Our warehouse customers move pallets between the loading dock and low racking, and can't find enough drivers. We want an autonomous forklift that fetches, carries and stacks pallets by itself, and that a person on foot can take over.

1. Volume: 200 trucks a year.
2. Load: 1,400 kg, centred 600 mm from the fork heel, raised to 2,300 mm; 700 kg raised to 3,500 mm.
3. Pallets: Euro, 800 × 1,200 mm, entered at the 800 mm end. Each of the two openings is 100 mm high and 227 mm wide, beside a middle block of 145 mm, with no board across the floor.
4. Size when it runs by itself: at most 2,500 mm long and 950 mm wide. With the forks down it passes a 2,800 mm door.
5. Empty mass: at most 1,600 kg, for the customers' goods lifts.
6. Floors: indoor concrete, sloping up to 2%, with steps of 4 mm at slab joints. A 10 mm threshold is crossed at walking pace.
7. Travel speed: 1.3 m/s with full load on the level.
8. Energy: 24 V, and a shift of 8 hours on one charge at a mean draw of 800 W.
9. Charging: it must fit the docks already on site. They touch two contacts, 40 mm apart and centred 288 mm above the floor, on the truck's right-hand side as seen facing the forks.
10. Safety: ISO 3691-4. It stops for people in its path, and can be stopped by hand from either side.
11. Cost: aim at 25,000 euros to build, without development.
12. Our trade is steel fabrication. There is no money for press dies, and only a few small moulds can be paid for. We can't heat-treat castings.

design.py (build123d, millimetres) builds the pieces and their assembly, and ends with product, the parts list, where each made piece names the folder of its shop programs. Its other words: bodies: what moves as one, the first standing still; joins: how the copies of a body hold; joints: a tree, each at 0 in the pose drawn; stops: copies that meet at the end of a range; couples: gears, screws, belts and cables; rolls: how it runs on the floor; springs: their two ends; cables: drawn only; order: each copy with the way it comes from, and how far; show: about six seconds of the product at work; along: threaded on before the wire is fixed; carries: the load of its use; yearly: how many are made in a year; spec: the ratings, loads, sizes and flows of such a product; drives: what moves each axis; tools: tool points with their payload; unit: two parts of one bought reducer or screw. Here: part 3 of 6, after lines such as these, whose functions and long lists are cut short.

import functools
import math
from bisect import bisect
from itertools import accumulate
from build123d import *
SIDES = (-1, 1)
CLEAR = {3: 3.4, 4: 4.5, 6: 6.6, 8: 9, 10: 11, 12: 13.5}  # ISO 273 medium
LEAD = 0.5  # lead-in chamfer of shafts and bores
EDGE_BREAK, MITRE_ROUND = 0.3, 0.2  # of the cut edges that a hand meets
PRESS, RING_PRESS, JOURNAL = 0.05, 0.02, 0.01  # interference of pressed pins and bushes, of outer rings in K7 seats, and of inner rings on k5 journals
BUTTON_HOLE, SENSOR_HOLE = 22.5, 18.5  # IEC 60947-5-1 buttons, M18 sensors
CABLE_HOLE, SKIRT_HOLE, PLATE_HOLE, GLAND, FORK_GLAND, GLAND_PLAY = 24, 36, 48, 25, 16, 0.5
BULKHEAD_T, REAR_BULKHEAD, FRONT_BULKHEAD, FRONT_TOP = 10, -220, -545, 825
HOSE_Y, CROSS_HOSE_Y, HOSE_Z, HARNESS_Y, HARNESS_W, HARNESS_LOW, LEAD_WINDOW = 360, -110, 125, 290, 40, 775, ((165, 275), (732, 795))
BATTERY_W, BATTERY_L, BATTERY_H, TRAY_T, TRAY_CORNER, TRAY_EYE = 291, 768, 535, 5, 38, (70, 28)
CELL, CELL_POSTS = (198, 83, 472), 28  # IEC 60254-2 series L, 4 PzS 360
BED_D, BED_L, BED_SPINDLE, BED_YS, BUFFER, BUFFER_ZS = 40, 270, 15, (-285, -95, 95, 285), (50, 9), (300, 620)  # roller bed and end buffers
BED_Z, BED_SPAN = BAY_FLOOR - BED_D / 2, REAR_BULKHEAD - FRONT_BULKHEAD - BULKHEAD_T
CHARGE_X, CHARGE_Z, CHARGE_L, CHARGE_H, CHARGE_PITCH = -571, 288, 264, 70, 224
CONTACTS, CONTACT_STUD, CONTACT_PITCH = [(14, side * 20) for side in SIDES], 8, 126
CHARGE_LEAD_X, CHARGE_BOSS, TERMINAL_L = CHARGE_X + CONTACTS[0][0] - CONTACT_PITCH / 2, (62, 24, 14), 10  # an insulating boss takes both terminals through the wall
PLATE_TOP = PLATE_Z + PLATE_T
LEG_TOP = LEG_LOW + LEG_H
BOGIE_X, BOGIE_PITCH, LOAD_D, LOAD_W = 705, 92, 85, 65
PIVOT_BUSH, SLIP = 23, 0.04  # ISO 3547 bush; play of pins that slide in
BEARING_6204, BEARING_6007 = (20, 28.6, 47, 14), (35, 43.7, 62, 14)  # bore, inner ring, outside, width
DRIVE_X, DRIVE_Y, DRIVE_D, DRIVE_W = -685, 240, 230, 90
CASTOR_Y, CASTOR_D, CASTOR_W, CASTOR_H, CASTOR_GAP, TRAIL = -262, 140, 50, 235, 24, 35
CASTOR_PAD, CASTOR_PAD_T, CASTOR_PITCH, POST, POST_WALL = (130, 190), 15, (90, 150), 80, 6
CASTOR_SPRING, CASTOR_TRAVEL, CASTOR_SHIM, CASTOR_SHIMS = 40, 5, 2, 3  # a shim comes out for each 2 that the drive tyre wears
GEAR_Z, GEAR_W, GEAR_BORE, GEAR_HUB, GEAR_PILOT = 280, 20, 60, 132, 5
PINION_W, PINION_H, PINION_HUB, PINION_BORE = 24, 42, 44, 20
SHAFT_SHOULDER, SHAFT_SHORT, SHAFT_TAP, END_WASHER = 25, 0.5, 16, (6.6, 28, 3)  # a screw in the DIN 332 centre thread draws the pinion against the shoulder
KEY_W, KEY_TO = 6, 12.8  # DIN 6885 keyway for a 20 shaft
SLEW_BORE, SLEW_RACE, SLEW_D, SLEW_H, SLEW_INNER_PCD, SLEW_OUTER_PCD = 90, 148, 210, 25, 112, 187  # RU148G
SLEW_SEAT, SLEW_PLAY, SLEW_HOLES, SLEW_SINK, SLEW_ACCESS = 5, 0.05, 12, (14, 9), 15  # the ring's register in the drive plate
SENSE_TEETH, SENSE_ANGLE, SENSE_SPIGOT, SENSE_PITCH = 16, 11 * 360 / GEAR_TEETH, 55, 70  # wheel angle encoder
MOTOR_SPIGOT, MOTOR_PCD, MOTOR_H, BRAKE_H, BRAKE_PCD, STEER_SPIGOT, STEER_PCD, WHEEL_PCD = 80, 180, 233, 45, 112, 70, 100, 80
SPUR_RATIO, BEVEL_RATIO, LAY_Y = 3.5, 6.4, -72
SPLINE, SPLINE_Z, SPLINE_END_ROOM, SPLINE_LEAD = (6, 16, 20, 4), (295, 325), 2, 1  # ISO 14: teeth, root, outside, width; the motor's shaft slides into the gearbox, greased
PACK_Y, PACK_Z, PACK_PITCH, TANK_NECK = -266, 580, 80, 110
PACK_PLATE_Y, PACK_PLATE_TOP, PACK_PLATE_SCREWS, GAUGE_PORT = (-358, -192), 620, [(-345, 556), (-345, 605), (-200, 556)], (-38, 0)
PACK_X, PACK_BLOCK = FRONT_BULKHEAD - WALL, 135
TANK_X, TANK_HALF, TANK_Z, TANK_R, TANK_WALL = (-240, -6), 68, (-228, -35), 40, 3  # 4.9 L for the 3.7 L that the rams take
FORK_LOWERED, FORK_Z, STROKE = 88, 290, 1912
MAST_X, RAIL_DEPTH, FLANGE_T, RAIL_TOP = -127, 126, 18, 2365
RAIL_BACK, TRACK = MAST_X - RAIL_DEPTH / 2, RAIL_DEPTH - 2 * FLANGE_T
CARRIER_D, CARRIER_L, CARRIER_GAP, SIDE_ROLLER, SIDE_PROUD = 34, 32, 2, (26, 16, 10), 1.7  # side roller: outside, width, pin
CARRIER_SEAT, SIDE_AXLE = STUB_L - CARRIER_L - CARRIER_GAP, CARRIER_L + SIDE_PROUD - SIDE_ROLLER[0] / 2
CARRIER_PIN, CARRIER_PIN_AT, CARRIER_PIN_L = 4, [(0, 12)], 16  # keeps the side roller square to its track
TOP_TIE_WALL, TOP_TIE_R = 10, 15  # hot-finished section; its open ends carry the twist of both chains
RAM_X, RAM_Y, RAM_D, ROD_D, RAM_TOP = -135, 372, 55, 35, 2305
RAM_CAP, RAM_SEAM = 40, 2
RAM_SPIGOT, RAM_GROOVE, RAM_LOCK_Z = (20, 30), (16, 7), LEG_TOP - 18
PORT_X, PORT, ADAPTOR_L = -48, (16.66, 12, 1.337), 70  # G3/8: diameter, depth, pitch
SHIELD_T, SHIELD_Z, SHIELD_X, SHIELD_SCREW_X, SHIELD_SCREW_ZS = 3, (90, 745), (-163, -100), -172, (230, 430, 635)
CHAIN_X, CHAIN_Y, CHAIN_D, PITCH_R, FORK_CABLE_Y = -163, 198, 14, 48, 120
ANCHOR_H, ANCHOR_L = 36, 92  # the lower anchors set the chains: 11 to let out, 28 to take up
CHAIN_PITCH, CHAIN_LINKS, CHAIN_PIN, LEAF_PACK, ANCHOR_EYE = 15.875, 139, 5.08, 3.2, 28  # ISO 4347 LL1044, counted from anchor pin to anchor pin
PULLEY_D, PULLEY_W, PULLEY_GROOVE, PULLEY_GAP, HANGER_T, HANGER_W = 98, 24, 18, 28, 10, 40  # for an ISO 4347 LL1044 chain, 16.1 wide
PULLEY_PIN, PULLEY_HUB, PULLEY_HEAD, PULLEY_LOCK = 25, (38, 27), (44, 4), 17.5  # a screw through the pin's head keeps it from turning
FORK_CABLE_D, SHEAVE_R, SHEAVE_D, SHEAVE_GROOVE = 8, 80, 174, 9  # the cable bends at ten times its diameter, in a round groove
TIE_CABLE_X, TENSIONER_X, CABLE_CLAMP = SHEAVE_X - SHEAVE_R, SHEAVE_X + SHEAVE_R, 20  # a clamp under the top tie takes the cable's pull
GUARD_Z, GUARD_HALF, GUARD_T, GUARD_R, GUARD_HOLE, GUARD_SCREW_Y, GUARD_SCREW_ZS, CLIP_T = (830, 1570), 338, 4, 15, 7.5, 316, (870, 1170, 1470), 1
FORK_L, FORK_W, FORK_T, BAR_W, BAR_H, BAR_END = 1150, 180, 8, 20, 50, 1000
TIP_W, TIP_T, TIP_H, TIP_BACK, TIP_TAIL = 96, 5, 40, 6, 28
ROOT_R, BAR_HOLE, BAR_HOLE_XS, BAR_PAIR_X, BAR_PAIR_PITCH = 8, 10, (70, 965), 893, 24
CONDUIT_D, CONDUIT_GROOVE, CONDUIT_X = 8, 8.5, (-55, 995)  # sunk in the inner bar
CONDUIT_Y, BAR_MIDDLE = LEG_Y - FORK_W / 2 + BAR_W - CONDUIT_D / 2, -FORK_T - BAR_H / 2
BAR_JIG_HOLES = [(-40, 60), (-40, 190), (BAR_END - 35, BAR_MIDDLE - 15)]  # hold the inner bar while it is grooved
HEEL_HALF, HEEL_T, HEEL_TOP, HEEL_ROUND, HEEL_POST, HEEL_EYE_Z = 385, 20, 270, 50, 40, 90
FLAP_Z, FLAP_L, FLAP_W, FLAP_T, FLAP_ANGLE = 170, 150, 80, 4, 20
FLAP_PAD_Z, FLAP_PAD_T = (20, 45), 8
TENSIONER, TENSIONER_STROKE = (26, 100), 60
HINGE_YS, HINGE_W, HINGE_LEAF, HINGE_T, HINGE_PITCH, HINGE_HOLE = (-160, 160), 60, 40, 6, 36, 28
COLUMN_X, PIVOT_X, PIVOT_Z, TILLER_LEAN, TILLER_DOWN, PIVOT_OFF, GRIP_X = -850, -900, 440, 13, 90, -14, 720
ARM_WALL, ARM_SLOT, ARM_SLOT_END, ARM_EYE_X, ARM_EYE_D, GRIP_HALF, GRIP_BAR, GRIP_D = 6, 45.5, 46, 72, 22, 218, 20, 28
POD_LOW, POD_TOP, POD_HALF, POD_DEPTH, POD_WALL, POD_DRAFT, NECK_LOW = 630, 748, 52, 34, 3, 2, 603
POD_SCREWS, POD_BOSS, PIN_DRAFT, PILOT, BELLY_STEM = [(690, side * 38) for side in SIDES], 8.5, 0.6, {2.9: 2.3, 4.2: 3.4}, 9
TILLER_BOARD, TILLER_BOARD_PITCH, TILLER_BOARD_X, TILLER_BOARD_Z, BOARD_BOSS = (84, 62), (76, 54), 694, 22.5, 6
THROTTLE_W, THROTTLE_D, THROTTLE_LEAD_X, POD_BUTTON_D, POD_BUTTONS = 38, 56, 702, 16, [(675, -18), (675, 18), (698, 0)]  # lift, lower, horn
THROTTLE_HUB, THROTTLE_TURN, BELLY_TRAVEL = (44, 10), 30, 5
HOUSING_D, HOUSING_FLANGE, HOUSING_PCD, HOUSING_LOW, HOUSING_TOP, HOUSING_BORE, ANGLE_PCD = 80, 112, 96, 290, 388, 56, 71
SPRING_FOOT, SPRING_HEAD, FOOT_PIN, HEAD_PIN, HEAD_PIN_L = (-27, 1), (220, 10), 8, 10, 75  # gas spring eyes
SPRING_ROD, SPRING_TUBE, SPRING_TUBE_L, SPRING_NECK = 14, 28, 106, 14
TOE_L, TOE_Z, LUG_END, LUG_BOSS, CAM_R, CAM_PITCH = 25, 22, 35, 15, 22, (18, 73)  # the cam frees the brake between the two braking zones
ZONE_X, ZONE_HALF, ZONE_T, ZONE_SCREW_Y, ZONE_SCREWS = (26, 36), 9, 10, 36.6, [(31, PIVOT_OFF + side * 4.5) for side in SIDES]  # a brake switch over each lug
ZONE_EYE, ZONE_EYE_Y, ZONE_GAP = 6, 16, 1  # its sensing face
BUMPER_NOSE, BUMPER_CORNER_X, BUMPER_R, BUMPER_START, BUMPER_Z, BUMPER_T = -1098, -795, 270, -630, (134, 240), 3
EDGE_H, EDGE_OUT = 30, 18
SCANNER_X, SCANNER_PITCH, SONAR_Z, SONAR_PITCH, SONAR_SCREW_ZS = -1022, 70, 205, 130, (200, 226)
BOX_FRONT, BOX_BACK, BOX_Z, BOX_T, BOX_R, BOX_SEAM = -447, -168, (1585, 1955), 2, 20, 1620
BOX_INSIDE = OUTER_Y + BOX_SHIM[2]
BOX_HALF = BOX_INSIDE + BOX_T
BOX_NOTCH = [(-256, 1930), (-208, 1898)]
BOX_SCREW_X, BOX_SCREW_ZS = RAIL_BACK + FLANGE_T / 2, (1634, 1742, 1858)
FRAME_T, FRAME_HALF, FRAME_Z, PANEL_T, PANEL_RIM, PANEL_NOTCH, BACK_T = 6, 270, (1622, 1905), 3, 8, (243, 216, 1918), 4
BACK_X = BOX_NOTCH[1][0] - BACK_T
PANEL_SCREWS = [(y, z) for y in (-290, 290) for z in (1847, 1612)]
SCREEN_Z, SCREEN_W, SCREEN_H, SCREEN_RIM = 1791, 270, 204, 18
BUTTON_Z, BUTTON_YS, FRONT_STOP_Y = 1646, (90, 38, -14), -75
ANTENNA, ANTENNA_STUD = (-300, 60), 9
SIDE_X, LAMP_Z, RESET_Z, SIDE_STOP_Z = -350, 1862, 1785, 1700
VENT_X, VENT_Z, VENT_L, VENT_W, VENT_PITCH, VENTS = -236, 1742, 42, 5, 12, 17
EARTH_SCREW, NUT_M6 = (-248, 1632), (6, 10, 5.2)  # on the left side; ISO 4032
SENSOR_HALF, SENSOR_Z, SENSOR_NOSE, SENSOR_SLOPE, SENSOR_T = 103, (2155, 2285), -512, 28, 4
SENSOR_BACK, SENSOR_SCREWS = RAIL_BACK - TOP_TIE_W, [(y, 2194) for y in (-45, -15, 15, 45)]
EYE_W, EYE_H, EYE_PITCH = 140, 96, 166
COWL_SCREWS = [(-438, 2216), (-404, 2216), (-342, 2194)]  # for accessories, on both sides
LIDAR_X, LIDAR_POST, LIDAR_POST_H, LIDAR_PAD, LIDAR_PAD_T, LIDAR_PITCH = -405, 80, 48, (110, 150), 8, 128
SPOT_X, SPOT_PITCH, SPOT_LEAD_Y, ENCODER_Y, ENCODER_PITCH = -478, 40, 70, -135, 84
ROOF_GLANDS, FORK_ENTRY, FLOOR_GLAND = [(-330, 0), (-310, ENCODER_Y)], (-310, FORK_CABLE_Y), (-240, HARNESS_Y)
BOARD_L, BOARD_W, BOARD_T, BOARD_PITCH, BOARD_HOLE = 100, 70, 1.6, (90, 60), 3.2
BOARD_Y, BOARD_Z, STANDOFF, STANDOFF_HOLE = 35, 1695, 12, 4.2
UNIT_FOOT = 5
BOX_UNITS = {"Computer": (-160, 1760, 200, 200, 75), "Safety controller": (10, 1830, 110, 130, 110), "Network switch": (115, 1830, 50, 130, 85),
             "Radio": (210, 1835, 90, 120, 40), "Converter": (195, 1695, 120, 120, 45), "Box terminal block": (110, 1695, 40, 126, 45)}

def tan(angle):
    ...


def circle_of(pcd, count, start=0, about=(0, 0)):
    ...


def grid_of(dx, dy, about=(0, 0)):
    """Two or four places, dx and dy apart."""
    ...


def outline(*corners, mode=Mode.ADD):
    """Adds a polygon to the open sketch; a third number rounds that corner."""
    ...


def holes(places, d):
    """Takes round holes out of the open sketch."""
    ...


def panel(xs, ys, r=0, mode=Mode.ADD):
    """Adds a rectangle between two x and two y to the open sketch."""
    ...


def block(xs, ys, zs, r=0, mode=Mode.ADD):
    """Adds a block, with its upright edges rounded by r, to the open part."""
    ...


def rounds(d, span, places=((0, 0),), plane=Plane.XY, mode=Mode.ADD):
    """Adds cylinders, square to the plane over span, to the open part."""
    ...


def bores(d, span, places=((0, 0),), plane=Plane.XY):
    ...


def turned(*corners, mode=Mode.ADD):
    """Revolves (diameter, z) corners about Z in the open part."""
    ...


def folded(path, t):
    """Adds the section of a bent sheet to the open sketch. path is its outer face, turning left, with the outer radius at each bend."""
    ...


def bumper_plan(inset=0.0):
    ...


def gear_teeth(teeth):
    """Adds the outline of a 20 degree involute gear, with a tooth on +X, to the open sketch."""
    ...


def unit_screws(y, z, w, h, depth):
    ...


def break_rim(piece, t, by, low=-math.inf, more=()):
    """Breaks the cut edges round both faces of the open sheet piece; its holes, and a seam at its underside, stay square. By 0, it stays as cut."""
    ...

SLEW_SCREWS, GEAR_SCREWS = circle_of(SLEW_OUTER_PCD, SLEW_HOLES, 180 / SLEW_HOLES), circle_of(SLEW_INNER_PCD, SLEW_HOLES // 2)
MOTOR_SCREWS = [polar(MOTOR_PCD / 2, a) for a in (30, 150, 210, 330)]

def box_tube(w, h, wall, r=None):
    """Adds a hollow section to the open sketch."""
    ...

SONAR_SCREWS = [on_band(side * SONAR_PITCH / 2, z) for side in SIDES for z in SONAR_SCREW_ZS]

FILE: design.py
def fork_bar_blank(broken=EDGE_BREAK):
    """Blade and shank in one L, so that no seam crosses the fork's root."""
    back, low, top = -HEEL_T - HEEL_POST, -FORK_T - BAR_H, HEEL_TOP - HEEL_ROUND
    with BuildPart() as bar:
        with BuildSketch(Plane.XZ):
            outline((back, low, 10), (BAR_END, low), (BAR_END, -FORK_T), (-HEEL_T, -FORK_T, ROOT_R), (-HEEL_T, top), (back, top))
        extrude(amount=BAR_W / 2, both=True)
        break_rim(bar, BAR_W, broken)
    return bar.part


def make_fork_bar():
    with BuildPart() as bar:
        add(fork_bar_blank())
        bores(BAR_HOLE, (-BAR_W, BAR_W), [(x, BAR_MIDDLE) for x in BAR_HOLE_XS], Plane.XZ)
        bores(CLEAR[8], (-BAR_W, BAR_W), grid_of(0, BAR_PAIR_PITCH, (BAR_PAIR_X, BAR_MIDDLE)), Plane.XZ)
    return bar.part


def grooved_fork_bar(side):
    with BuildPart() as bar:
        add(fork_bar_blank())
        block((-HEEL_T - HEEL_POST, BAR_END), (side * (BAR_W / 2 - CONDUIT_D), side * BAR_W), (BAR_MIDDLE - CONDUIT_GROOVE / 2, BAR_MIDDLE + CONDUIT_GROOVE / 2), mode=Mode.SUBTRACT)
        bores(CLEAR[6], (-BAR_W, BAR_W), BAR_JIG_HOLES, Plane.XZ)
    return bar.part


def make_left_grooved_fork_bar():
    return grooved_fork_bar(1)


def make_right_grooved_fork_bar():
    return grooved_fork_bar(-1)


def make_fork_conduit():
    with BuildPart() as conduit:
        rounds(CONDUIT_D, CONDUIT_X, plane=Plane.YZ)
        bores(CONDUIT_D - 2, CONDUIT_X, plane=Plane.YZ)
    return conduit.part


def make_fork_tip():
    """Its tails butt on the ends of both bars."""
    end = FORK_L - TIP_BACK
    half = [(end, TIP_W / 2, 3 * TIP_T), (BAR_END + TIP_TAIL, FORK_W / 2 - 1, 3 * TIP_T), (BAR_END, FORK_W / 2 - 1)]
    with BuildPart() as tip:
        with BuildSketch():
            folded([*[(x, -y, *r) for x, y, *r in half[::-1]], *half], TIP_T)
        extrude(amount=-TIP_H)
        bores(SENSOR_HOLE, (end - TIP_T, end), [(0, -TIP_H / 2)], Plane.YZ)
    return tip.part


def make_pallet_flap():
    with BuildPart() as flap:
        block((-FLAP_L, -HINGE_T - 3), (-FLAP_W / 2, FLAP_W / 2), (0, FLAP_T), 6)
        bores(CLEAR[6], (0, FLAP_T), grid_of(0, HINGE_PITCH, (-HINGE_HOLE, 0)))
    return flap.part


def make_flap_pad():
    """Takes the pallet's push, and keeps the flap off its switch."""
    with BuildPart() as pad:
        block((0, FLAP_PAD_T), (-FLAP_W / 2, FLAP_W / 2), FLAP_PAD_Z)
    return pad.part


# ---------------------------------------------------------------- control box and sensor head
def make_box_shell(broken=EDGE_BREAK):
    top, ((step_x, step_z), (sill_x, sill_z)) = BOX_Z[1], BOX_NOTCH
    with BuildPart() as shell:
        with BuildSketch(Plane.YZ.offset(BOX_FRONT)):
            folded([(BOX_HALF, BOX_SEAM), (BOX_HALF, top, BOX_R), (-BOX_HALF, top, BOX_R), (-BOX_HALF, BOX_SEAM)], BOX_T)
        extrude(amount=BOX_BACK - BOX_FRONT)
        with BuildSketch(Plane.XZ):
            outline((step_x, top), (step_x, step_z), (sill_x, sill_z), (BOX_BACK, sill_z), (BOX_BACK, top))
            with Locations((VENT_X, VENT_Z)), GridLocations(0, VENT_PITCH, 1, VENTS):
                SlotOverall(VENT_L, VENT_W)
        extrude(amount=BOX_HALF, both=True, mode=Mode.SUBTRACT)
        bores(CLEAR[6], (-BOX_HALF, BOX_HALF), [(BOX_SCREW_X, z) for z in BOX_SCREW_ZS], Plane.XZ)
        bores(BUTTON_HOLE, (-BOX_HALF, BOX_HALF), [(SIDE_X, LAMP_Z), (SIDE_X, SIDE_STOP_Z)], Plane.XZ)
        bores(BUTTON_HOLE, (-BOX_HALF, 0), [(SIDE_X, RESET_Z)], Plane.XZ)
        bores(CLEAR[6], (-BOX_HALF, 0), [EARTH_SCREW], Plane.XZ)
        bores(GLAND + GLAND_PLAY, (top - BOX_T, top), ROOF_GLANDS)
        bores(FORK_GLAND + GLAND_PLAY, (top - BOX_T, top), [FORK_ENTRY])
        bores(BUTTON_HOLE, (top - BOX_T, top), [ANTENNA])
        cheeks = shell.faces().sort_by(Axis.Y)
        vents = [edge for cheek in (cheeks[0], cheeks[-1]) for wire in cheek.inner_wires() if len(wire.edges()) > 1 for edge in wire.edges()]
        break_rim(shell, BOX_T, broken, low=BOX_SEAM, more=vents)
    return shell.part


def make_box_floor(broken=EDGE_BREAK):
    low = BOX_Z[0]
    with BuildPart() as floor:
        with BuildSketch(Plane.YZ.offset(BOX_FRONT)):
            folded([(-BOX_HALF, BOX_SEAM), (-BOX_HALF, low, BOX_R), (BOX_HALF, low, BOX_R), (BOX_HALF, BOX_SEAM)], BOX_T)
        extrude(amount=RAIL_BACK - 3 - BOX_FRONT)
        bores(GLAND + GLAND_PLAY, (low, low + BOX_T), [FLOOR_GLAND])
        break_rim(floor, BOX_T, broken)
    return floor.part


def make_box_frame():
    with BuildPart() as frame:
        with BuildSketch(Plane.YZ):
            panel((-BOX_INSIDE, BOX_INSIDE), (BOX_Z[0] + BOX_T, BOX_Z[1] - BOX_T), BOX_R - BOX_T)
            panel((-FRAME_HALF, FRAME_HALF), FRAME_Z, 10, Mode.SUBTRACT)
            holes(PANEL_SCREWS, 6)
        extrude(amount=FRAME_T)
    return frame.part


def make_box_back():
    low, top, (step, sill) = BOX_Z[0] + BOX_T, BOX_Z[1] - BOX_T, BOX_NOTCH
    with BuildPart() as back:
        with BuildSketch(Plane.XZ) as profile:
            folded([(sill[0], low), sill, step, (step[0], top)], BACK_T)
            knees = profile.vertices().filter_by_position(Axis.Y, low + 1, top - 1).sort_by(Axis.X)
            for knee, r in zip([Vector(v) for v in knees], (2 * BACK_T, BACK_T, BACK_T, 2 * BACK_T)):
                fillet(profile.vertices().sort_by_distance(knee)[0], r)
        extrude(amount=BOX_INSIDE, both=True)
        fillet([e for e in back.edges().filter_by(Axis.X) if not low + 1 < e.center().Z < top - 1], BOX_R - BOX_T)
        bores(4, (BACK_X, BACK_X + BACK_T), [p for unit in BOX_UNITS.values() for p in unit_screws(*unit)], Plane.YZ)
        bores(STANDOFF_HOLE, (BACK_X, BACK_X + BACK_T), grid_of(*BOARD_PITCH, (BOARD_Y, BOARD_Z)), Plane.YZ)
    return back.part


SCREEN_SCREWS = grid_of(SCREEN_W - SCREEN_RIM, SCREEN_H - 4 * SCREEN_RIM)


def make_front_panel():
    edge, low, top, (wide, narrow, sill) = BOX_HALF - PANEL_RIM, BOX_Z[0] + 3, BOX_Z[1] - PANEL_RIM, PANEL_NOTCH
    half = [(edge, low, 16), (edge, top, 16), (wide, top, 8), (narrow, sill, 8)]
    with BuildPart() as front:
        with BuildSketch(Plane.YZ):
            outline(*half, *[(-y, *rest) for y, *rest in half[::-1]])
            with Locations((0, SCREEN_Z)):
                Rectangle(SCREEN_W - 2 * SCREEN_RIM + 1, SCREEN_H - 2 * SCREEN_RIM + 1, mode=Mode.SUBTRACT)
                holes(SCREEN_SCREWS, CLEAR[4])
            holes([(y, BUTTON_Z) for y in (*BUTTON_YS, FRONT_STOP_Y)], BUTTON_HOLE)
            holes(PANEL_SCREWS, CLEAR[6])
        extrude(amount=-PANEL_T)
    return front.part


def bare_board(size, pitch):
    with BuildPart() as board:
        with BuildSketch():
            Rectangle(*size)
            holes(grid_of(*pitch), BOARD_HOLE)
        extrude(amount=BOARD_T)
    return board.part


def make_interface_board():
    return bare_board((BOARD_L, BOARD_W), BOARD_PITCH)


def make_tiller_board():
    return bare_board(TILLER_BOARD, TILLER_BOARD_PITCH)


def sensor_face(z):
    return SENSOR_NOSE + (SENSOR_Z[1] - z) * tan(SENSOR_SLOPE), z


EYE = Plane((sensor_face(sum(SENSOR_Z) / 2)[0], 0, sum(SENSOR_Z) / 2), x_dir=(0, 1, 0), z_dir=(-1, 0, -tan(SENSOR_SLOPE)))

def make_sensor_cowl():
    low, top = SENSOR_Z
    with BuildPart() as cowl:
        with BuildSketch(Plane.YZ.offset(SENSOR_NOSE)):
            folded([(SENSOR_HALF, low), (SENSOR_HALF, top, 2 * SENSOR_T), (-SENSOR_HALF, top, 2 * SENSOR_T), (-SENSOR_HALF, low)], SENSOR_T)
        extrude(amount=SENSOR_BACK - SENSOR_NOSE)
        with BuildSketch(Plane.XZ):
            outline((SENSOR_NOSE, low), (sensor_face(low + 10)[0], low), (SENSOR_NOSE, top - 10))
        extrude(amount=SENSOR_HALF, both=True, mode=Mode.SUBTRACT)
        bores(CABLE_HOLE, (top - SENSOR_T, top), [(LIDAR_X, 0), (SPOT_X, SPOT_LEAD_Y)])
        bores(4, (top - SENSOR_T, top), grid_of(0, SPOT_PITCH, (SPOT_X, 0)))
        bores(4, (-SENSOR_HALF, SENSOR_HALF), COWL_SCREWS, Plane.XZ)
    return cowl.part


def make_sensor_tray():
    low, top = SENSOR_Z
    with BuildPart() as tray:
        with BuildSketch(Plane.XZ):
            folded([sensor_face(top - 10), (*sensor_face(low), 2 * SENSOR_T), (SENSOR_BACK, low, 2 * SENSOR_T), (SENSOR_BACK, top - 2 * SENSOR_T)], SENSOR_T)
        extrude(amount=SENSOR_HALF - SENSOR_T, both=True)
        with BuildSketch(EYE):
            RectangleRounded(EYE_W, EYE_H, 6)
        extrude(amount=-SENSOR_T, mode=Mode.SUBTRACT)
        bores(4, (-SENSOR_T, 0), grid_of(EYE_PITCH, 0), EYE)
        bores(CLEAR[6], (SENSOR_BACK - SENSOR_T, SENSOR_BACK), SENSOR_SCREWS, Plane.YZ)
        bores(CABLE_HOLE, (low, low + SENSOR_T), ROOF_GLANDS[:1])
    return tray.part


def make_head_post():
    with BuildPart() as post:
        with BuildSketch():
            box_tube(LIDAR_POST, LIDAR_POST, POST_WALL)
        extrude(amount=LIDAR_POST_H)
    return post.part


def make_head_pad():
    with BuildPart() as pad:
        with BuildSketch():
            RectangleRounded(*LIDAR_PAD, 10)
            holes(grid_of(0, LIDAR_PITCH), 6)
            holes([(0, 0)], CABLE_HOLE)
        extrude(amount=LIDAR_PAD_T)
    return pad.part


# ---------------------------------------------------------------- bought parts
def socket(af, top, depth):
    with BuildSketch(Plane.XY.offset(top), mode=Mode.PRIVATE) as hexagon:
        RegularPolygon(af / 2, 6, major_radius=False)
    extrude(hexagon.sketch, -depth, mode=Mode.SUBTRACT)


@functools.cache
def make_screw(name):
    """A screw by its standard name, such as ISO4762 M8x20."""
    standard, size = name.split()
    d, length = map(float, size.lstrip("M").split("x"))
    with BuildPart() as screw:
        if standard == "ISO4762":
            head = {4: 7, 6: 10, 8: 13, 12: 18}[d]
            turned((0, -length), (d, -length), (d, 0), (head, 0), (head, 0.9 * d), (head - 0.2 * d, d), (0, d))
            socket(0.8 * d, d, 0.55 * d)
        elif standard == "ISO4017":
            af, h = {12: (18, 7.5)}[d]
            with BuildSketch():
                RegularPolygon(af / 2, 6, major_radius=False)
            extrude(amount=h)
            rounds(d, (-length, 0))
        elif standard == "ISO7380":
            head = {3: 5.7, 4: 7.6, 6: 10.5, 8: 14}[d]
            turned((0, -length), (d, -length), (d, 0), (head, 0), (0.9 * head, 0.55 * d, 0.45 * d), (0, 0.55 * d))
            socket(0.62 * d, 0.55 * d, 0.35 * d)
        elif standard == "ISO10642":
            turned((0, -length), (d, -length), (d, -0.62 * d), (2.24 * d, 0), (0, 0))
            socket(0.6 * d, 0, 0.4 * d)
        elif standard == "TAPPING":
            turned((0, -length), (0.2 * d, -length), (d, 0.8 * d - length), (d, 0), (1.9 * d, 0), (1.9 * d, 0.83 * d, 0.4 * d), (0, 0.83 * d))
            socket(0.7 * d, 0.83 * d, 0.45 * d)
        else:
            rounds(d, (-length, 0))
            socket(d / 2, 0, d / 2)
    return screw.part


def make_nut(d, af, h):
    with BuildPart() as nut:
        with BuildSketch():
            RegularPolygon(af / 2, 6, major_radius=False)
            holes([(0, 0)], d)
        extrude(amount=h)
    return nut.part


def make_ring(bore, d, h):
    with BuildPart() as ring:
        turned((bore, 0), (d, 0), (d, h), (bore, h))
    return ring.part


def make_inner_ring(bearing):
    return make_ring(bearing[0], bearing[1], bearing[3])


def make_outer_ring(bearing):
    return make_ring(bearing[1] + 0.1, bearing[2], bearing[3])


def make_circlip(d):
    bore, outside, t = {5: (4, 9.3, 0.7), 16: (15.2, 21, 1), 25: (23.9, 31, 1.2), 35: (33, 42, 1.5), 45: (42.5, 53, 1.75)}[d]
    with BuildPart() as clip:
        add(make_ring(bore, outside, t))
        block((0, outside), (-1.5, 1.5), (0, t), mode=Mode.SUBTRACT)
    return clip.part


def make_grommet(t, hole=CABLE_HOLE):
    with BuildPart() as grommet:
        turned((hole - 6, -t - 2), (hole + 2, -t - 2), (hole + 2, -t), (hole, -t), (hole, 0), (hole + 6, 0), (hole + 6, 3), (hole - 6, 3))
    return grommet.part


def make_window_trim():
    (y0, y1), (z0, z1) = LEAD_WINDOW
    with BuildPart() as trim:
        for start, t, grow, mode in ((-2, 2, 3, Mode.ADD), (0, BULKHEAD_T, 0, Mode.ADD), (BULKHEAD_T, 2, 1, Mode.ADD), (-2, BULKHEAD_T + 4, -3, Mode.SUBTRACT)):
            with BuildSketch(Plane.YZ.offset(start)):
                panel((y0 - grow, y1 + grow), (z0 - grow, z1 + grow), 15 + grow)
            extrude(amount=t, mode=mode)
    return trim.part


def make_cable_gland(d):
    with BuildPart() as gland:
        turned((d - 8, -8), (d, -8), (d, 0), (d + 6, 0), (d + 6, 16, 4), (d - 8, 16))
    return gland.part


def make_cable_clamp():
    """A gland whose saddle is drawn on to the sheath by two screws."""
    with BuildPart() as clamp:
        add(make_nut(FORK_CABLE_D, 24, 6))
        rounds(CABLE_CLAMP, (-TOP_TIE_WALL, 20))
        block((-15, 15), (-8, 8), (20, 30), 3)
        rounds(7, (8, 11), grid_of(20, 0, (0, 25)), Plane.XZ)
        bores(FORK_CABLE_D, (-TOP_TIE_WALL, 30))
    return clamp.part


def make_harness_clip():
    with BuildPart() as clip:
        block((-8, GUARD_SCREW_Y - HARNESS_Y), (-7, 7), (0, CLIP_T))
        for grow, mode in ((2 * CLIP_T, Mode.ADD), (0, Mode.SUBTRACT)):
            with BuildSketch(Plane.XZ), Locations((GUARD_SCREW_Y - HARNESS_Y, CLIP_T + 4)):
                SlotCenterToCenter(14, 7.6 + grow)
            extrude(amount=7, both=True, mode=mode)
        bores(CLEAR[6], (0, CLIP_T))
    return clip.part


def make_load_wheel():
    seat, width, w = BEARING_6204[2] - RING_PRESS, BEARING_6204[3], LOAD_W / 2
    with BuildPart() as wheel:
        turned((seat, -w), (LOAD_D, -w, 4), (LOAD_D, w, 4), (seat, w), (seat, w - width), (seat - 6, w - width), (seat - 6, width - w), (seat, width - w))
    return wheel.part


def make_drive_wheel():
    w = DRIVE_W / 2
    with BuildPart() as wheel:
        turned((170, -w), (DRIVE_D, -w, 10), (DRIVE_D, w, 10), (170, w), (160, 20), (50.1, 20), (50.1, 5), (160, 5))
        bores(CLEAR[12], (5, 20), circle_of(WHEEL_PCD, 5))
    return wheel.part


def make_gearbox_case():
    axle = [(0, DRIVE_D / 2)]
    with BuildPart() as case:
        rounds(GEAR_HUB, (DRIVE_D + 6, GEAR_Z))
        rounds(GEAR_BORE - 0.05, (GEAR_Z, GEAR_Z + 15))
        rounds(124, (DRIVE_D + 6, GEAR_Z - 8), [(0, LAY_Y)])
        block((-35, 35), (-105, -53), (DRIVE_D / 2, DRIVE_D + 6), 12)
        rounds(156, (52, 106), axle, Plane.XZ)
        rounds(84, (11, 52), axle, Plane.XZ)
        bores(113, (242.8, 259.2), [(0, LAY_Y)])
        bores(34, (242.8, 259.2))
        bores(30.1, (259, GEAR_Z + 15))
        bores(22.1, (164.8, 243), [(0, LAY_Y)])
        bores(142, (82, 98.2), axle, Plane.XZ)
        bores(40.1, (11, 82), axle, Plane.XZ)
        bores(8, (GEAR_Z - 16, GEAR_Z), GEAR_SCREWS)
    return case.part


def spline_section(play=0.0):
    teeth, root, outside, width = SPLINE
    with BuildSketch(mode=Mode.PRIVATE) as plan:
        with PolarLocations(root / 2, teeth):
            Rectangle(root / 2, width + play)
        Circle((root + play) / 2)
        Circle((outside + play) / 2, mode=Mode.INTERSECT)
    return plan.sketch


def make_gearbox_input():
    (low, mouth), (_, root, outside, _) = SPLINE_Z, SPLINE
    with BuildPart() as shaft:
        turned((0, 243), (32, 243), (32, 259), (30, 259), (30, mouth), (outside + 2 * SPLINE_LEAD, mouth), (root, mouth - 3 * SPLINE_LEAD), (0, mouth - 3 * SPLINE_LEAD))
        with BuildSketch(Plane.XY.offset(mouth)):
            add(spline_section(2 * SLIP))
        extrude(amount=low - SPLINE_END_ROOM - mouth, mode=Mode.SUBTRACT)
    return shaft.part


def make_gearbox_layshaft():
    with BuildPart() as shaft:
        turned((0, 165), (16, 165), (22, 185), (22, 243), (111, 243), (111, 259), (0, 259))
    return shaft.part


def make_gearbox_output():
    with BuildPart() as shaft:
        turned((0, -98), (140, -98), (140, -84), (60, -84), (60, -82.2), (40, -82.2), (40, -10.8), (104, -10.8), (104, 5), (50, 5), (50, 15), (0, 15))
        bores(12, (-11, 5), circle_of(WHEEL_PCD, 5))
    return shaft.part


def make_slewing_inner_ring():
    with BuildPart() as ring:
        turned((SLEW_BORE, 0), (SLEW_RACE - 1, 0), (SLEW_RACE - 1, 6), (SLEW_RACE + 12, 12.5), (SLEW_RACE - 1, 19), (SLEW_RACE - 1, SLEW_H - 1), (SLEW_BORE, SLEW_H - 1))
        bores(CLEAR[8], (0, SLEW_H), circle_of(SLEW_INNER_PCD, SLEW_HOLES))
        bores(SLEW_SINK[0], (SLEW_H - 1 - SLEW_SINK[1], SLEW_H), circle_of(SLEW_INNER_PCD, SLEW_HOLES))
    return ring.part


def make_slewing_outer_ring():
    with BuildPart() as ring:
        turned((SLEW_D, 1), (SLEW_RACE - 0.9, 1), (SLEW_RACE - 0.9, 6), (SLEW_RACE + 12.1, 12.5), (SLEW_RACE - 0.9, 19), (SLEW_RACE - 0.9, SLEW_H), (SLEW_D, SLEW_H))
        bores(CLEAR[8], (0, SLEW_H), SLEW_SCREWS)
        bores(SLEW_SINK[0], (0, 1 + SLEW_SINK[1]), SLEW_SCREWS)
    return ring.part


def make_traction_stator():
    with BuildPart() as stator:
        turned((20.1, -8), (MOTOR_SPIGOT - 0.05, -8), (MOTOR_SPIGOT - 0.05, 0), (150, 0), (150, 40), (142, 40), (142, MOTOR_H - 40), (150, MOTOR_H - 40), (150, MOTOR_H, 6),
               (20.1, MOTOR_H), (20.1, 170.2), (71, 170.2), (71, 59.8), (20.1, 59.8))
        rounds(36, (0, 12), MOTOR_SCREWS)
        block((60, 92), (-35, 35), (MOTOR_H - 60, MOTOR_H - 15), 4)
        bores(CLEAR[8], (0, 12), MOTOR_SCREWS)
        bores(6, (MOTOR_H - 14, MOTOR_H), circle_of(BRAKE_PCD, 3))
    return stator.part


def make_traction_rotor():
    top, (tip, mouth), d = MOTOR_H + BRAKE_H + 18, (z - PLATE_TOP for z in SPLINE_Z), SPLINE[2]
    with BuildPart() as rotor:
        turned((0, tip), (d - 2 * SPLINE_LEAD, tip), (d, tip + SPLINE_LEAD), (d, 60), (70, 60), (70, 170), (d, 170), (d, top), (0, top))
        with BuildSketch(Plane.XY.offset(tip)):
            Circle(d)
            add(spline_section(), mode=Mode.SUBTRACT)
        extrude(amount=mouth + SPLINE_END_ROOM - tip, mode=Mode.SUBTRACT)
    return rotor.part


def make_traction_brake():
    with BuildPart() as brake:
        turned((21, 0), (127, 0), (127, 15), (98, 15), (98, BRAKE_H, 3), (21, BRAKE_H))
        bores(CLEAR[6], (0, 15), circle_of(BRAKE_PCD, 3))
        bores(4, (BRAKE_H - 10, BRAKE_H), circle_of(ANGLE_PCD, 2, 90))
    return brake.part


def make_shaft_encoder(bore):
    with BuildPart() as encoder:
        turned((bore, 0), (HOUSING_D, 0), (HOUSING_D, UNIT_FOOT), (58, UNIT_FOOT), (58, 24, 2), (bore, 24))
        bores(48, (0, 6))
        bores(CLEAR[4], (0, UNIT_FOOT), circle_of(ANGLE_PCD, 2, 90))
    return encoder.part


def make_wheel_angle_encoder():
    with BuildPart() as encoder:
        with BuildSketch():
            SlotOverall(SENSE_PITCH + 12, SENSE_SPIGOT + 3, rotation=90)
            holes(grid_of(0, SENSE_PITCH), CLEAR[4])
        extrude(amount=UNIT_FOOT)
        rounds(SENSE_SPIGOT - 0.05, (-8, 45))
        bores(10.1, (-8, 10))
        bores(20.1, (9.9, 20.1))
    return encoder.part


def make_wheel_angle_pinion():
    low = GEAR_Z + 4 - PLATE_TOP
    with BuildPart() as pinion:
        with BuildSketch(Plane.XY.offset(low)):
            gear_teeth(SENSE_TEETH)
        extrude(amount=GEAR_W - 8)
        rounds(10, (low, 10))
        rounds(20, (10, 20))
    return pinion.part


def make_steering_motor():
    with BuildPart() as motor:
        block((-45, 45), (-45, 45), (0, 12), 8)
        rounds(STEER_SPIGOT - 0.05, (-8, 0))
        rounds(80, (12, 95))
        block((-30, 30), (-30, 30), (95, 200), 8)
        rounds(54, (200, 225))
        bores(CLEAR[8], (0, 12), circle_of(STEER_PCD, 4, 45))
        bores(SHAFT_SHOULDER + 0.1, (-8, 10))
        bores(50.1, (9.9, 30.1))
    return motor.part


def make_steering_shaft():
    """Its origin lies in the pinion's lower face."""
    flange = PLATE_TOP - GEAR_Z + 2
    with BuildPart() as shaft:
        rounds(PINION_BORE, (SHAFT_SHORT, PINION_H))
        rounds(SHAFT_SHOULDER, (PINION_H, flange + 10))
        rounds(50, (flange + 10, flange + 30))
        block((KEY_TO - 0.3 - KEY_W, KEY_TO), (-KEY_W / 2, KEY_W / 2), (4, 36), mode=Mode.SUBTRACT)
        bores(6, (0, SHAFT_SHORT + SHAFT_TAP))
    return shaft.part


def make_key():
    with BuildPart() as key:
        block((KEY_TO - 0.3 - KEY_W, KEY_TO - 0.3), (-KEY_W / 2, KEY_W / 2), (4, 36))
    return key.part


def make_castor_plate():
    with BuildPart() as plate:
        with BuildSketch():
            RectangleRounded(*CASTOR_PAD, 15)
            holes(grid_of(*CASTOR_PITCH), CLEAR[12])
        extrude(amount=-10)
        turned((0, -10), (90, -10), (90, -45), (50.1, -45), (50.1, -40), (70.1, -40), (70.1, CASTOR_TRAVEL - 25), (0, CASTOR_TRAVEL - 25))
    return plate.part


def make_castor_kingpin():
    with BuildPart() as kingpin:
        turned((0, 15), (70, 15), (70, 0), (50, 0), (50, -11), (70, -11), (70, -18), (84, -18), (84, -26), (0, -26))
    return kingpin.part


def make_castor_fork():
    axle, end = (TRAIL, CASTOR_D / 2 + CASTOR_SPRING - CASTOR_H), CASTOR_GAP / 2 + CASTOR_W - 8
    with BuildPart() as fork:
        turned((70.1, -11), (110, -11), (110, -38, 5), (0, -38), (0, -26.05), (84.1, -26.05), (84.1, -17.95), (70.1, -17.95))
        with BuildSketch(Plane.XZ):
            outline((-45, -38), (50, -38), (axle[0] + 25, axle[1] - 22, 18), (axle[0] - 22, axle[1] - 22, 18))
        extrude(amount=CASTOR_GAP / 2 - 0.2, both=True)
        rounds(20, (-end - 1, end + 1), [axle], Plane.XZ)
        for side in SIDES:
            rounds(32, (side * (end + 0.2), side * (end + 7)), [axle], Plane.XZ)
    return fork.part


def make_castor_wheel():
    with BuildPart() as wheel:
        turned((20.1, 0), (44, 0), (44, 2), (CASTOR_D, 2, 6), (CASTOR_D, CASTOR_W + 2, 6), (105, CASTOR_W + 2), (100, CASTOR_W - 8), (20.1, CASTOR_W - 8))
    return wheel.part


def make_power_pack():
    """Valve block, motor, gear pump and strainer; its origin lies in the middle of the mounting face."""
    with BuildPart() as pack:
        block((-PACK_BLOCK, 0), (-58, 58), (-35, 35), 6)
        rounds(125, (35, 215), [(-70, 0)])
        rounds(105, (215, 230), [(-70, 0)])
        rounds(12, (230, 244), grid_of(50, 0, (-70, 20)))
        rounds(36, (-PACK_BLOCK - 50, -PACK_BLOCK), [(0, 0)], Plane.YZ)
        rounds(TANK_NECK, (-53, -35), [(-70, 0)])
        rounds(TANK_NECK + 4, (-55, -53), [(-70, 0)])
        block((-102, -38), (-28, 28), (-120, -55), 10)
        rounds(20, (TANK_Z[0] + 24, -120), [(-70, 0)])
        rounds(60, (TANK_Z[0] + 6, TANK_Z[0] + 24), [(-70, 0)])
        bores(8, (-18, 0), grid_of(PACK_PITCH, 0), Plane.YZ)
        bores(12, (-PACK_BLOCK, 14 - PACK_BLOCK), [GAUGE_PORT], Plane.YZ)
    return pack.part


def make_pressure_sensor():
    with BuildPart() as sensor:
        add(make_nut(12, 22, 10))
        turned((0, -12), (12, -12), (12, 10), (20, 10), (20, 45, 2), (0, 45))
    return sensor.part


def make_port_adaptor():
    with BuildPart() as adaptor:
        turned((8, 1 - PORT[1]), (PORT[0], 1 - PORT[1]), (PORT[0], 0), (21, 0), (21, ADAPTOR_L - 12), (PORT[0], ADAPTOR_L - 12), (PORT[0], ADAPTOR_L), (8, ADAPTOR_L))
        with Locations((0, 0, ADAPTOR_L - 24)):
            add(make_nut(12, 22, 12))
    return adaptor.part


def make_oil_tank():
    with BuildPart() as tank:
        for wall, mode in ((0, Mode.ADD), (TANK_WALL, Mode.SUBTRACT)):
            block(*[(low + wall, high - wall) for low, high in (TANK_X, (-TANK_HALF, TANK_HALF), TANK_Z)], TANK_R - wall, mode)
        rounds(TANK_NECK + 2 * TANK_WALL, (-53, TANK_Z[1]), [(-70, 0)])
        bores(TANK_NECK, (-55, TANK_Z[1]), [(-70, 0)])
        rounds(28, (TANK_Z[1], -22), [(-205, 35)])
    return tank.part


def make_ram_barrel():
    gland, pin, tip, (groove, width) = RAM_TOP - RAM_CAP, RAM_SPIGOT[0] - 0.5, LEG_TOP - RAM_SPIGOT[1], RAM_GROOVE
    low, high = (RAM_LOCK_Z + side * width / 2 for side in SIDES)
    with BuildPart() as barrel:
        turned((0, tip), (pin - 6, tip), (pin, tip + 3), (pin, low), (groove, low), (groove, high), (pin, high), (pin, LEG_TOP), (RAM_D, LEG_TOP),
               (RAM_D, gland - 2 * RAM_SEAM), (RAM_D - RAM_SEAM, gland - RAM_SEAM), (RAM_D, gland), (RAM_D, RAM_TOP, 3),
               (ROD_D + 0.1, RAM_TOP), (ROD_D + 0.1, gland), (45, gland), (45, gland - STROKE - 30), (0, gland - STROKE - 30))
        rounds(26, (PORT_X, -20), [(0, HOSE_Z)], Plane.YZ)
        bores(PORT[0], (PORT_X, PORT_X + PORT[1]), [(0, HOSE_Z)], Plane.YZ)
        bores(8, (PORT_X, 0), [(0, HOSE_Z)], Plane.YZ)
        bores(12, (HOSE_Z - 8, gland))
    return barrel.part


def make_ram_rod():
    piston = RAM_TOP - RAM_CAP - STROKE
    with BuildPart() as rod:
        turned((0, piston - 30), (44.9, piston - 30), (44.9, piston), (ROD_D, piston), (ROD_D, RAIL_TOP), (12, RAIL_TOP), (12, RAIL_TOP - 26), (0, RAIL_TOP - 26))
    return rod.part


def make_chain_anchor():
    with BuildPart() as anchor:
        block((-10, 10), (-10, 10), (0, ANCHOR_H), 3)
        rounds(12, (-ANCHOR_L, 0))
        for side in SIDES:
            block((-10, 10), (side * (LEAF_PACK / 2 - 0.1), side * (1.5 * LEAF_PACK + 0.1)), (ANCHOR_EYE - 9, ANCHOR_H), mode=Mode.SUBTRACT)
        bores(CHAIN_PIN, (-10, 10), [(0, ANCHOR_EYE)], Plane.XZ)
    return anchor.part


def make_anchor_pin():
    with BuildPart() as pin:
        turned((0, -13), (CHAIN_PIN, -13), (CHAIN_PIN, -10.8), (4, -10.8), (4, -10), (CHAIN_PIN, -10), (CHAIN_PIN, 10), (8, 10), (8, 12), (0, 12))
    return pin.part


def make_chain_end():
    """The inner link in which a leaf chain ends."""
    with BuildPart() as link:
        for side in SIDES:
            with BuildSketch(Plane.XZ.offset(side * LEAF_PACK)), Locations((0, ANCHOR_EYE + CHAIN_PITCH / 2)):
                SlotCenterToCenter(CHAIN_PITCH, CHAIN_D, rotation=90)
            extrude(amount=LEAF_PACK / 2, both=True)
        rounds(CHAIN_PIN, (-8, 8), [(0, ANCHOR_EYE + CHAIN_PITCH)], Plane.XZ)
        bores(CHAIN_PIN, (-8, 8), [(0, ANCHOR_EYE)], Plane.XZ)
    return link.part


def make_chain_pulley_hub():
    (d, width), race = PULLEY_HUB, PULLEY_GROOVE / 2
    with BuildPart() as hub:
        turned((PULLEY_PIN, -width / 2), (d, -width / 2), (d, -race), (d + 14, -race), (d + 14, race), (d, race), (d, width / 2), (PULLEY_PIN, width / 2))
    return hub.part


def make_chain_pulley():
    bore, tread, w, g = PULLEY_HUB[0] + 0.1, 2 * PITCH_R - CHAIN_D, PULLEY_W / 2, PULLEY_GROOVE / 2
    half = [(tread, g), (PULLEY_D, g), (PULLEY_D, w), (bore, w), (bore, g + 0.05), (bore + 14, g + 0.05)]
    with BuildPart() as pulley:
        turned(*half, *[(d, -z) for d, z in half[::-1]])
    return pulley.part


def make_side_roller_carrier():
    d, (roller, width, pin) = CARRIER_D - 2 * SLIP, SIDE_ROLLER
    with BuildPart() as carrier:
        turned((0, 0), (d - 2 * LEAD, 0), (d, LEAD), (d, CARRIER_L), (0, CARRIER_L))
        bores(roller + 1, (-width / 2 - 0.1, width / 2 + 0.1), [(0, SIDE_AXLE)], Plane.YZ)
        bores(pin + 0.05, (-width / 2 - 6.1, width / 2 + 6.1), [(0, SIDE_AXLE)], Plane.YZ)
        bores(CARRIER_PIN + 0.2, (0, CARRIER_PIN_L / 2 + 0.5), CARRIER_PIN_AT)
    return carrier.part


def make_side_roller():
    d, width, pin = SIDE_ROLLER
    with BuildPart() as roller:
        rounds(d, (-width / 2, width / 2), plane=Plane.YZ)
        rounds(pin, (-width / 2 - 6, width / 2 + 6), plane=Plane.YZ)
    return roller.part


def make_cable_tensioner():
    d, length = TENSIONER
    with BuildPart() as barrel:
        turned((10, 15), (18, 15), (18, 0), (d, 0), (d, -length), (14.1, -length), (14.1, 6 - length), (20.1, 6 - length),
               (20.1, 16 + TENSIONER_STROKE - length), (10, 16 + TENSIONER_STROKE - length))
    return barrel.part


def make_tensioner_plunger():
    """Drawn at half stroke; its gland grips the cable."""
    piston, gland = 6 + TENSIONER_STROKE / 2 - TENSIONER[1], -2 - TENSIONER_STROKE / 2 - TENSIONER[1]
    with BuildPart() as plunger:
        turned((FORK_CABLE_D, piston + 10), (20, piston + 10), (20, piston), (14, piston), (14, gland), (20, gland), (20, gland - 14, 3), (FORK_CABLE_D, gland - 14))
    return plunger.part


def make_bed_roller_spindle():
    end, inner = BED_SPAN / 2, BED_L / 2 - 10
    half = [(BED_SPINDLE + 5, inner), (BED_SPINDLE, inner), (BED_SPINDLE, end), (8, end), (8, end - 20), (0, end - 20)]
    with BuildPart() as spindle:
        turned(*half, *[(d, -z) for d, z in half[::-1]])
    return spindle.part


def make_bed_roller():
    half = [(BED_D, BED_L / 2, 2), (BED_SPINDLE + 0.1, BED_L / 2), (BED_SPINDLE + 0.1, BED_L / 2 - 9.9), (BED_D - 6, BED_L / 2 - 9.9)]
    with BuildPart() as roller:
        turned(*half, *[(d, -z, *r) for d, z, *r in half[::-1]])
    return roller.part


def make_battery_tray():
    w, length = BATTERY_W / 2, BATTERY_L / 2
    with BuildPart() as tray:
        block((-w, w), (-length, length), (0, BATTERY_H), 6)
        block((TRAY_T - w, w - TRAY_T), (TRAY_T - length, length - TRAY_T), (TRAY_T, BATTERY_H), mode=Mode.SUBTRACT)
        with BuildSketch(Plane.XZ):
            for side in SIDES:
                outline((side * w, BATTERY_H), (side * (w - TRAY_CORNER), BATTERY_H), (side * w, BATTERY_H - TRAY_CORNER))
            with Locations((0, BATTERY_H - 35)):
                SlotOverall(*TRAY_EYE)
        extrude(amount=length, both=True, mode=Mode.SUBTRACT)
    return tray.part


def make_battery_cells():
    """Nine cells side by side and three end to end, each with its filler cap and two posts."""
    wide, thick, high = CELL
    places = [*[Pos(-thick / 2, k * thick) for k in range(-4, 5)], *[Pos(wide / 2, k * wide) * Rot(0, 0, 90) for k in (-1, 0, 1)]]
    with BuildPart() as cells:
        for inset, height in ((0, high - 10), (4, high)):
            with BuildSketch(Plane.XY.offset(TRAY_T)), Locations(*places):
                Rectangle(wide - inset, thick - inset)
            extrude(amount=height)
        with BuildSketch(Plane.XY.offset(TRAY_T + high)), Locations(*places), GridLocations(55, 0, 3, 1):
            Circle(16)
        extrude(amount=CELL_POSTS)
    return cells.part


def make_unit(unit, screw, studs=0, fins=0):
    """An electrical unit on its mounting flange: X across, Y up, Z out of the panel."""
    _, _, w, h, depth = unit
    with BuildPart() as case:
        block((-w / 2, w / 2), (-h / 2, h / 2), (0, UNIT_FOOT), 4)
        block((-w / 2, w / 2), (17 - h / 2, h / 2 - 17), (UNIT_FOOT, depth - 10 * bool(studs)), 6)
        bores(CLEAR[screw], (0, UNIT_FOOT), unit_screws(0, 0, w, h, depth))
        if studs:
            rounds(12, (depth - 10, depth), [((k + 0.5) * w / studs - w / 2, 0) for k in range(studs)])
        if fins:
            with BuildSketch(Plane.XY.offset(depth)):
                with GridLocations(w / (fins + 1), 0, fins, 1):
                    Rectangle(8, h)
            extrude(amount=-10, mode=Mode.SUBTRACT)
    return case.part


def make_antenna():
    with BuildPart() as antenna:
        turned((0, -ANTENNA_STUD), (22, -ANTENNA_STUD), (22, 0), (56, 0), (52, 16, 6), (0, 16))
    return antenna.part


def make_panel_device(*head):
    """A button, lamp or switch for a 22.5 hole; head gives its (diameter, z) corners in front of the panel."""
    with BuildPart() as device:
        turned((0, -34), (20, -34), (20, -16), (22, -16), (22, 0), *head, (0, head[-1][1]))
    return device.part


def make_barrel_sensor(length):
    with BuildPart() as sensor:
        turned((0, -length), (18, -length), (18, 0), (24, 0), (24, 4, 1), (0, 4))
    return sensor.part


def make_fixed_leaf(hole):
    with BuildPart() as leaf:
        block((0, HINGE_T), (-HINGE_W / 2, HINGE_W / 2), (-HINGE_LEAF, 0))
        rounds(2 * HINGE_T - 0.4, (-HINGE_W / 2, HINGE_W / 2), plane=Plane.XZ)
        block((-HINGE_T, HINGE_T), (-15.1, 15.1), (-HINGE_T - 3, HINGE_T), mode=Mode.SUBTRACT)
        rounds(6, (-16, 16), plane=Plane.XZ)
        bores(hole, (0, HINGE_T), grid_of(HINGE_PITCH, 0, (0, -HINGE_HOLE)), Plane.YZ)
    return leaf.part


def make_moving_leaf(side):
    with BuildPart() as leaf:
        block((-HINGE_LEAF, -HINGE_T - 3), (-HINGE_W / 2, HINGE_W / 2), (0, side * HINGE_T))
        block((-HINGE_LEAF, -1), (-15, 15), (0, side * (HINGE_T - 0.5)))
        rounds(2 * HINGE_T - 0.4, (-15, 15), plane=Plane.XZ)
        bores(6.04, (-15, 15), plane=Plane.XZ)
        bores(6, (0, side * HINGE_T), grid_of(0, HINGE_PITCH, (-HINGE_HOLE, 0)))
    return leaf.part


def make_gas_spring():
    length = math.dist(SPRING_HEAD, SPRING_FOOT)
    with BuildPart() as spring:
        rounds(10, (0, length), plane=Plane.YZ)
        rounds(SPRING_ROD, (SPRING_NECK, length - SPRING_NECK), plane=Plane.YZ)
        rounds(SPRING_TUBE, (length - SPRING_NECK - SPRING_TUBE_L, length - SPRING_NECK), plane=Plane.YZ)
        for x, pin in ((0, FOOT_PIN), (length, HEAD_PIN)):
            rounds(2 * pin, (-7, 7), [(x, 0)], Plane.XZ)
            bores(pin + 0.1, (-7, 7), [(x, 0)], Plane.XZ)
    return spring.part


def make_o_ring(bore, cord):
    with BuildPart() as ring:
        Torus((bore + cord) / 2, cord / 2)
    return ring.part


def make_brake_switch():
    with BuildPart() as switch:
        block(ZONE_X, (ARM_SLOT / 2 - ZONE_T, ARM_SLOT / 2), (PIVOT_OFF - ZONE_HALF, PIVOT_OFF + ZONE_HALF))
        rounds(ZONE_EYE, (CAM_R + ZONE_GAP, ZONE_X[0]), [(ZONE_EYE_Y, PIVOT_OFF)], Plane.YZ)
        bores(3, (-ARM_SLOT, 0), ZONE_SCREWS, Plane.XZ)
    return switch.part


def make_throttle_hub():
    d, width = THROTTLE_HUB
    with BuildPart() as hub:
        turned((GRIP_BAR, 0), (d, 0), (d, width), (28, width), (28, 20), (34, 20), (34, 26), (28, 26), (28, THROTTLE_W), (GRIP_BAR, THROTTLE_W))
        bores(6, (0, d), [(0, width / 2)], Plane.YZ)
    return hub.part


def make_throttle():
    start = THROTTLE_HUB[1] + 0.2
    with BuildPart() as throttle:
        with BuildSketch(Plane.XY.offset(start)):
            SlotOverall(THROTTLE_D + 18, THROTTLE_D - 6, rotation=90)
        extrude(amount=THROTTLE_W - start)
        fillet(throttle.edges().group_by(Axis.Z)[-1], 10)
        bores(28.2, (0, THROTTLE_W))
        bores(34.2, (19.9, 26.1))
    return throttle.part


def make_belly_switch_cap():
    with BuildPart() as cap:
        block((-POD_HALF + 2, POD_HALF - 2), (-POD_DEPTH - 2, POD_DEPTH + 2), (BELLY_TRAVEL + 0.5, 32), 20)
        fillet(cap.edges().group_by(Axis.Z)[-1], 18)
        block((-36.1, 36.1), (-22.1, 22.1), (0, 12), 10, Mode.SUBTRACT)
        block((-39.1, 39.1), (-25.1, 25.1), (12, 15 + BELLY_TRAVEL), 12, Mode.SUBTRACT)
    return cap.part


def make_belly_switch():
    with BuildPart() as switch:
        block((-36, 36), (-22, 22), (0, 12), 10)
        block((-39, 39), (-25, 25), (12, 15), 12)
        with BuildSketch():
            RegularPolygon(BELLY_STEM, 6)
        extrude(amount=-POD_WALL - 0.5)
        rounds(24, (-9, -POD_WALL - 0.5))
    return switch.part


def make_lift_button():
    with BuildPart() as button:
        turned((0, -16), (POD_BUTTON_D, -16), (POD_BUTTON_D, 0), (24, 0), (24, 5, 3), (0, 5))
    return button.part


def make_front_safety_edge():
    with BuildPart() as edge:
        extrude(bumper_plan(-EDGE_OUT), EDGE_H)
        fillet([e for e in edge.edges().filter_by(Plane.XY) if (e @ 0.5).X < BUMPER_START - 1], 12)
        extrude(bumper_plan(), EDGE_H, mode=Mode.SUBTRACT)
    return edge.part

def make_side_safety_edge():
    with BuildPart() as edge:
        with BuildSketch(Plane.YZ):
            outline((0, -EDGE_H / 2), (EDGE_OUT + BUMPER_T, -EDGE_H / 2, 12), (EDGE_OUT + BUMPER_T, EDGE_H / 2, 12), (0, EDGE_H / 2))
        extrude(amount=SHIELD_X[0] - 2 - BUMPER_START)
    return edge.part


def make_safety_scanner():
    with BuildPart() as scanner:
        block((-51, 51), (-53, 53), (-100, 0), 12)
        turned((0, -100), (80, -100), (96, -132), (104, -132), (104, -152, 6), (0, -152))
        bores(6, (-12, 0), grid_of(0, SCANNER_PITCH))
    return scanner.part


def make_ultrasonic_sensor():
    with BuildPart() as sensor:
        with BuildSketch(Plane.XY.offset(sum(SONAR_SCREW_ZS) / 2)):
            panel((BUMPER_NOSE, BUMPER_NOSE + 20), (-SONAR_PITCH / 2 - 10, SONAR_PITCH / 2 + 10))
            add(bumper_plan(BUMPER_T), mode=Mode.INTERSECT)
        extrude(amount=20, both=True)
        rounds(18, (BUMPER_NOSE - 2, BUMPER_NOSE + 10), [(0, SONAR_Z)], Plane.YZ)
        for plane in SONAR_SCREWS:
            bores(4, (-12, 0), plane=plane)
    return sensor.part


def make_charging_plate():
    with BuildPart() as plate:
        block((-CHARGE_L / 2, CHARGE_L / 2), (-CHARGE_H / 2, CHARGE_H / 2), (0, 14), 6)
        chamfer(plate.edges().group_by(Axis.Z)[-1], 3)
        bores(CLEAR[6], (0, 14), grid_of(CHARGE_PITCH, 0))
        bores(12, (8, 14), grid_of(CHARGE_PITCH, 0))
        with BuildSketch(), Locations((CHARGE_LEAD_X - CHARGE_X, 0)):
            SlotOverall(*CHARGE_BOSS[:2], rotation=90)
        extrude(amount=-CHARGE_BOSS[2])
        for end, floor in zip(SIDES, (-CHARGE_BOSS[2], 6)):
            bores(CONTACT_STUD, (floor, 14), [(x + end * CONTACT_PITCH / 2, y) for x, y in CONTACTS])
    return plate.part


def make_charging_contact():
    with BuildPart() as contact:
        block((-80, 80), (-10, 10), (0, 2), 3)
        terminal, back = [(-CONTACT_PITCH / 2, 0)], -14 - CHARGE_BOSS[2]
        rounds(CONTACT_STUD, (-8, 0), grid_of(CONTACT_PITCH, 0))
        rounds(CONTACT_STUD, (back - TERMINAL_L, 0), terminal)
        rounds(CONTACT_STUD + 6, (back - 4, back), terminal)
    return contact.part


def make_touch_screen():
    w, h = SCREEN_W / 2, SCREEN_H / 2
    with BuildPart() as screen:
        block((-w, w), (-h, h), (0, 9), 8)
        block((SCREEN_RIM - w, w - SCREEN_RIM), (SCREEN_RIM - h, h - SCREEN_RIM), (-40, 0))
        block((SCREEN_RIM - w, w - SCREEN_RIM), (SCREEN_RIM - h, h - SCREEN_RIM), (7, 9), mode=Mode.SUBTRACT)
        bores(4, (0, 8), SCREEN_SCREWS)
    return screen.part
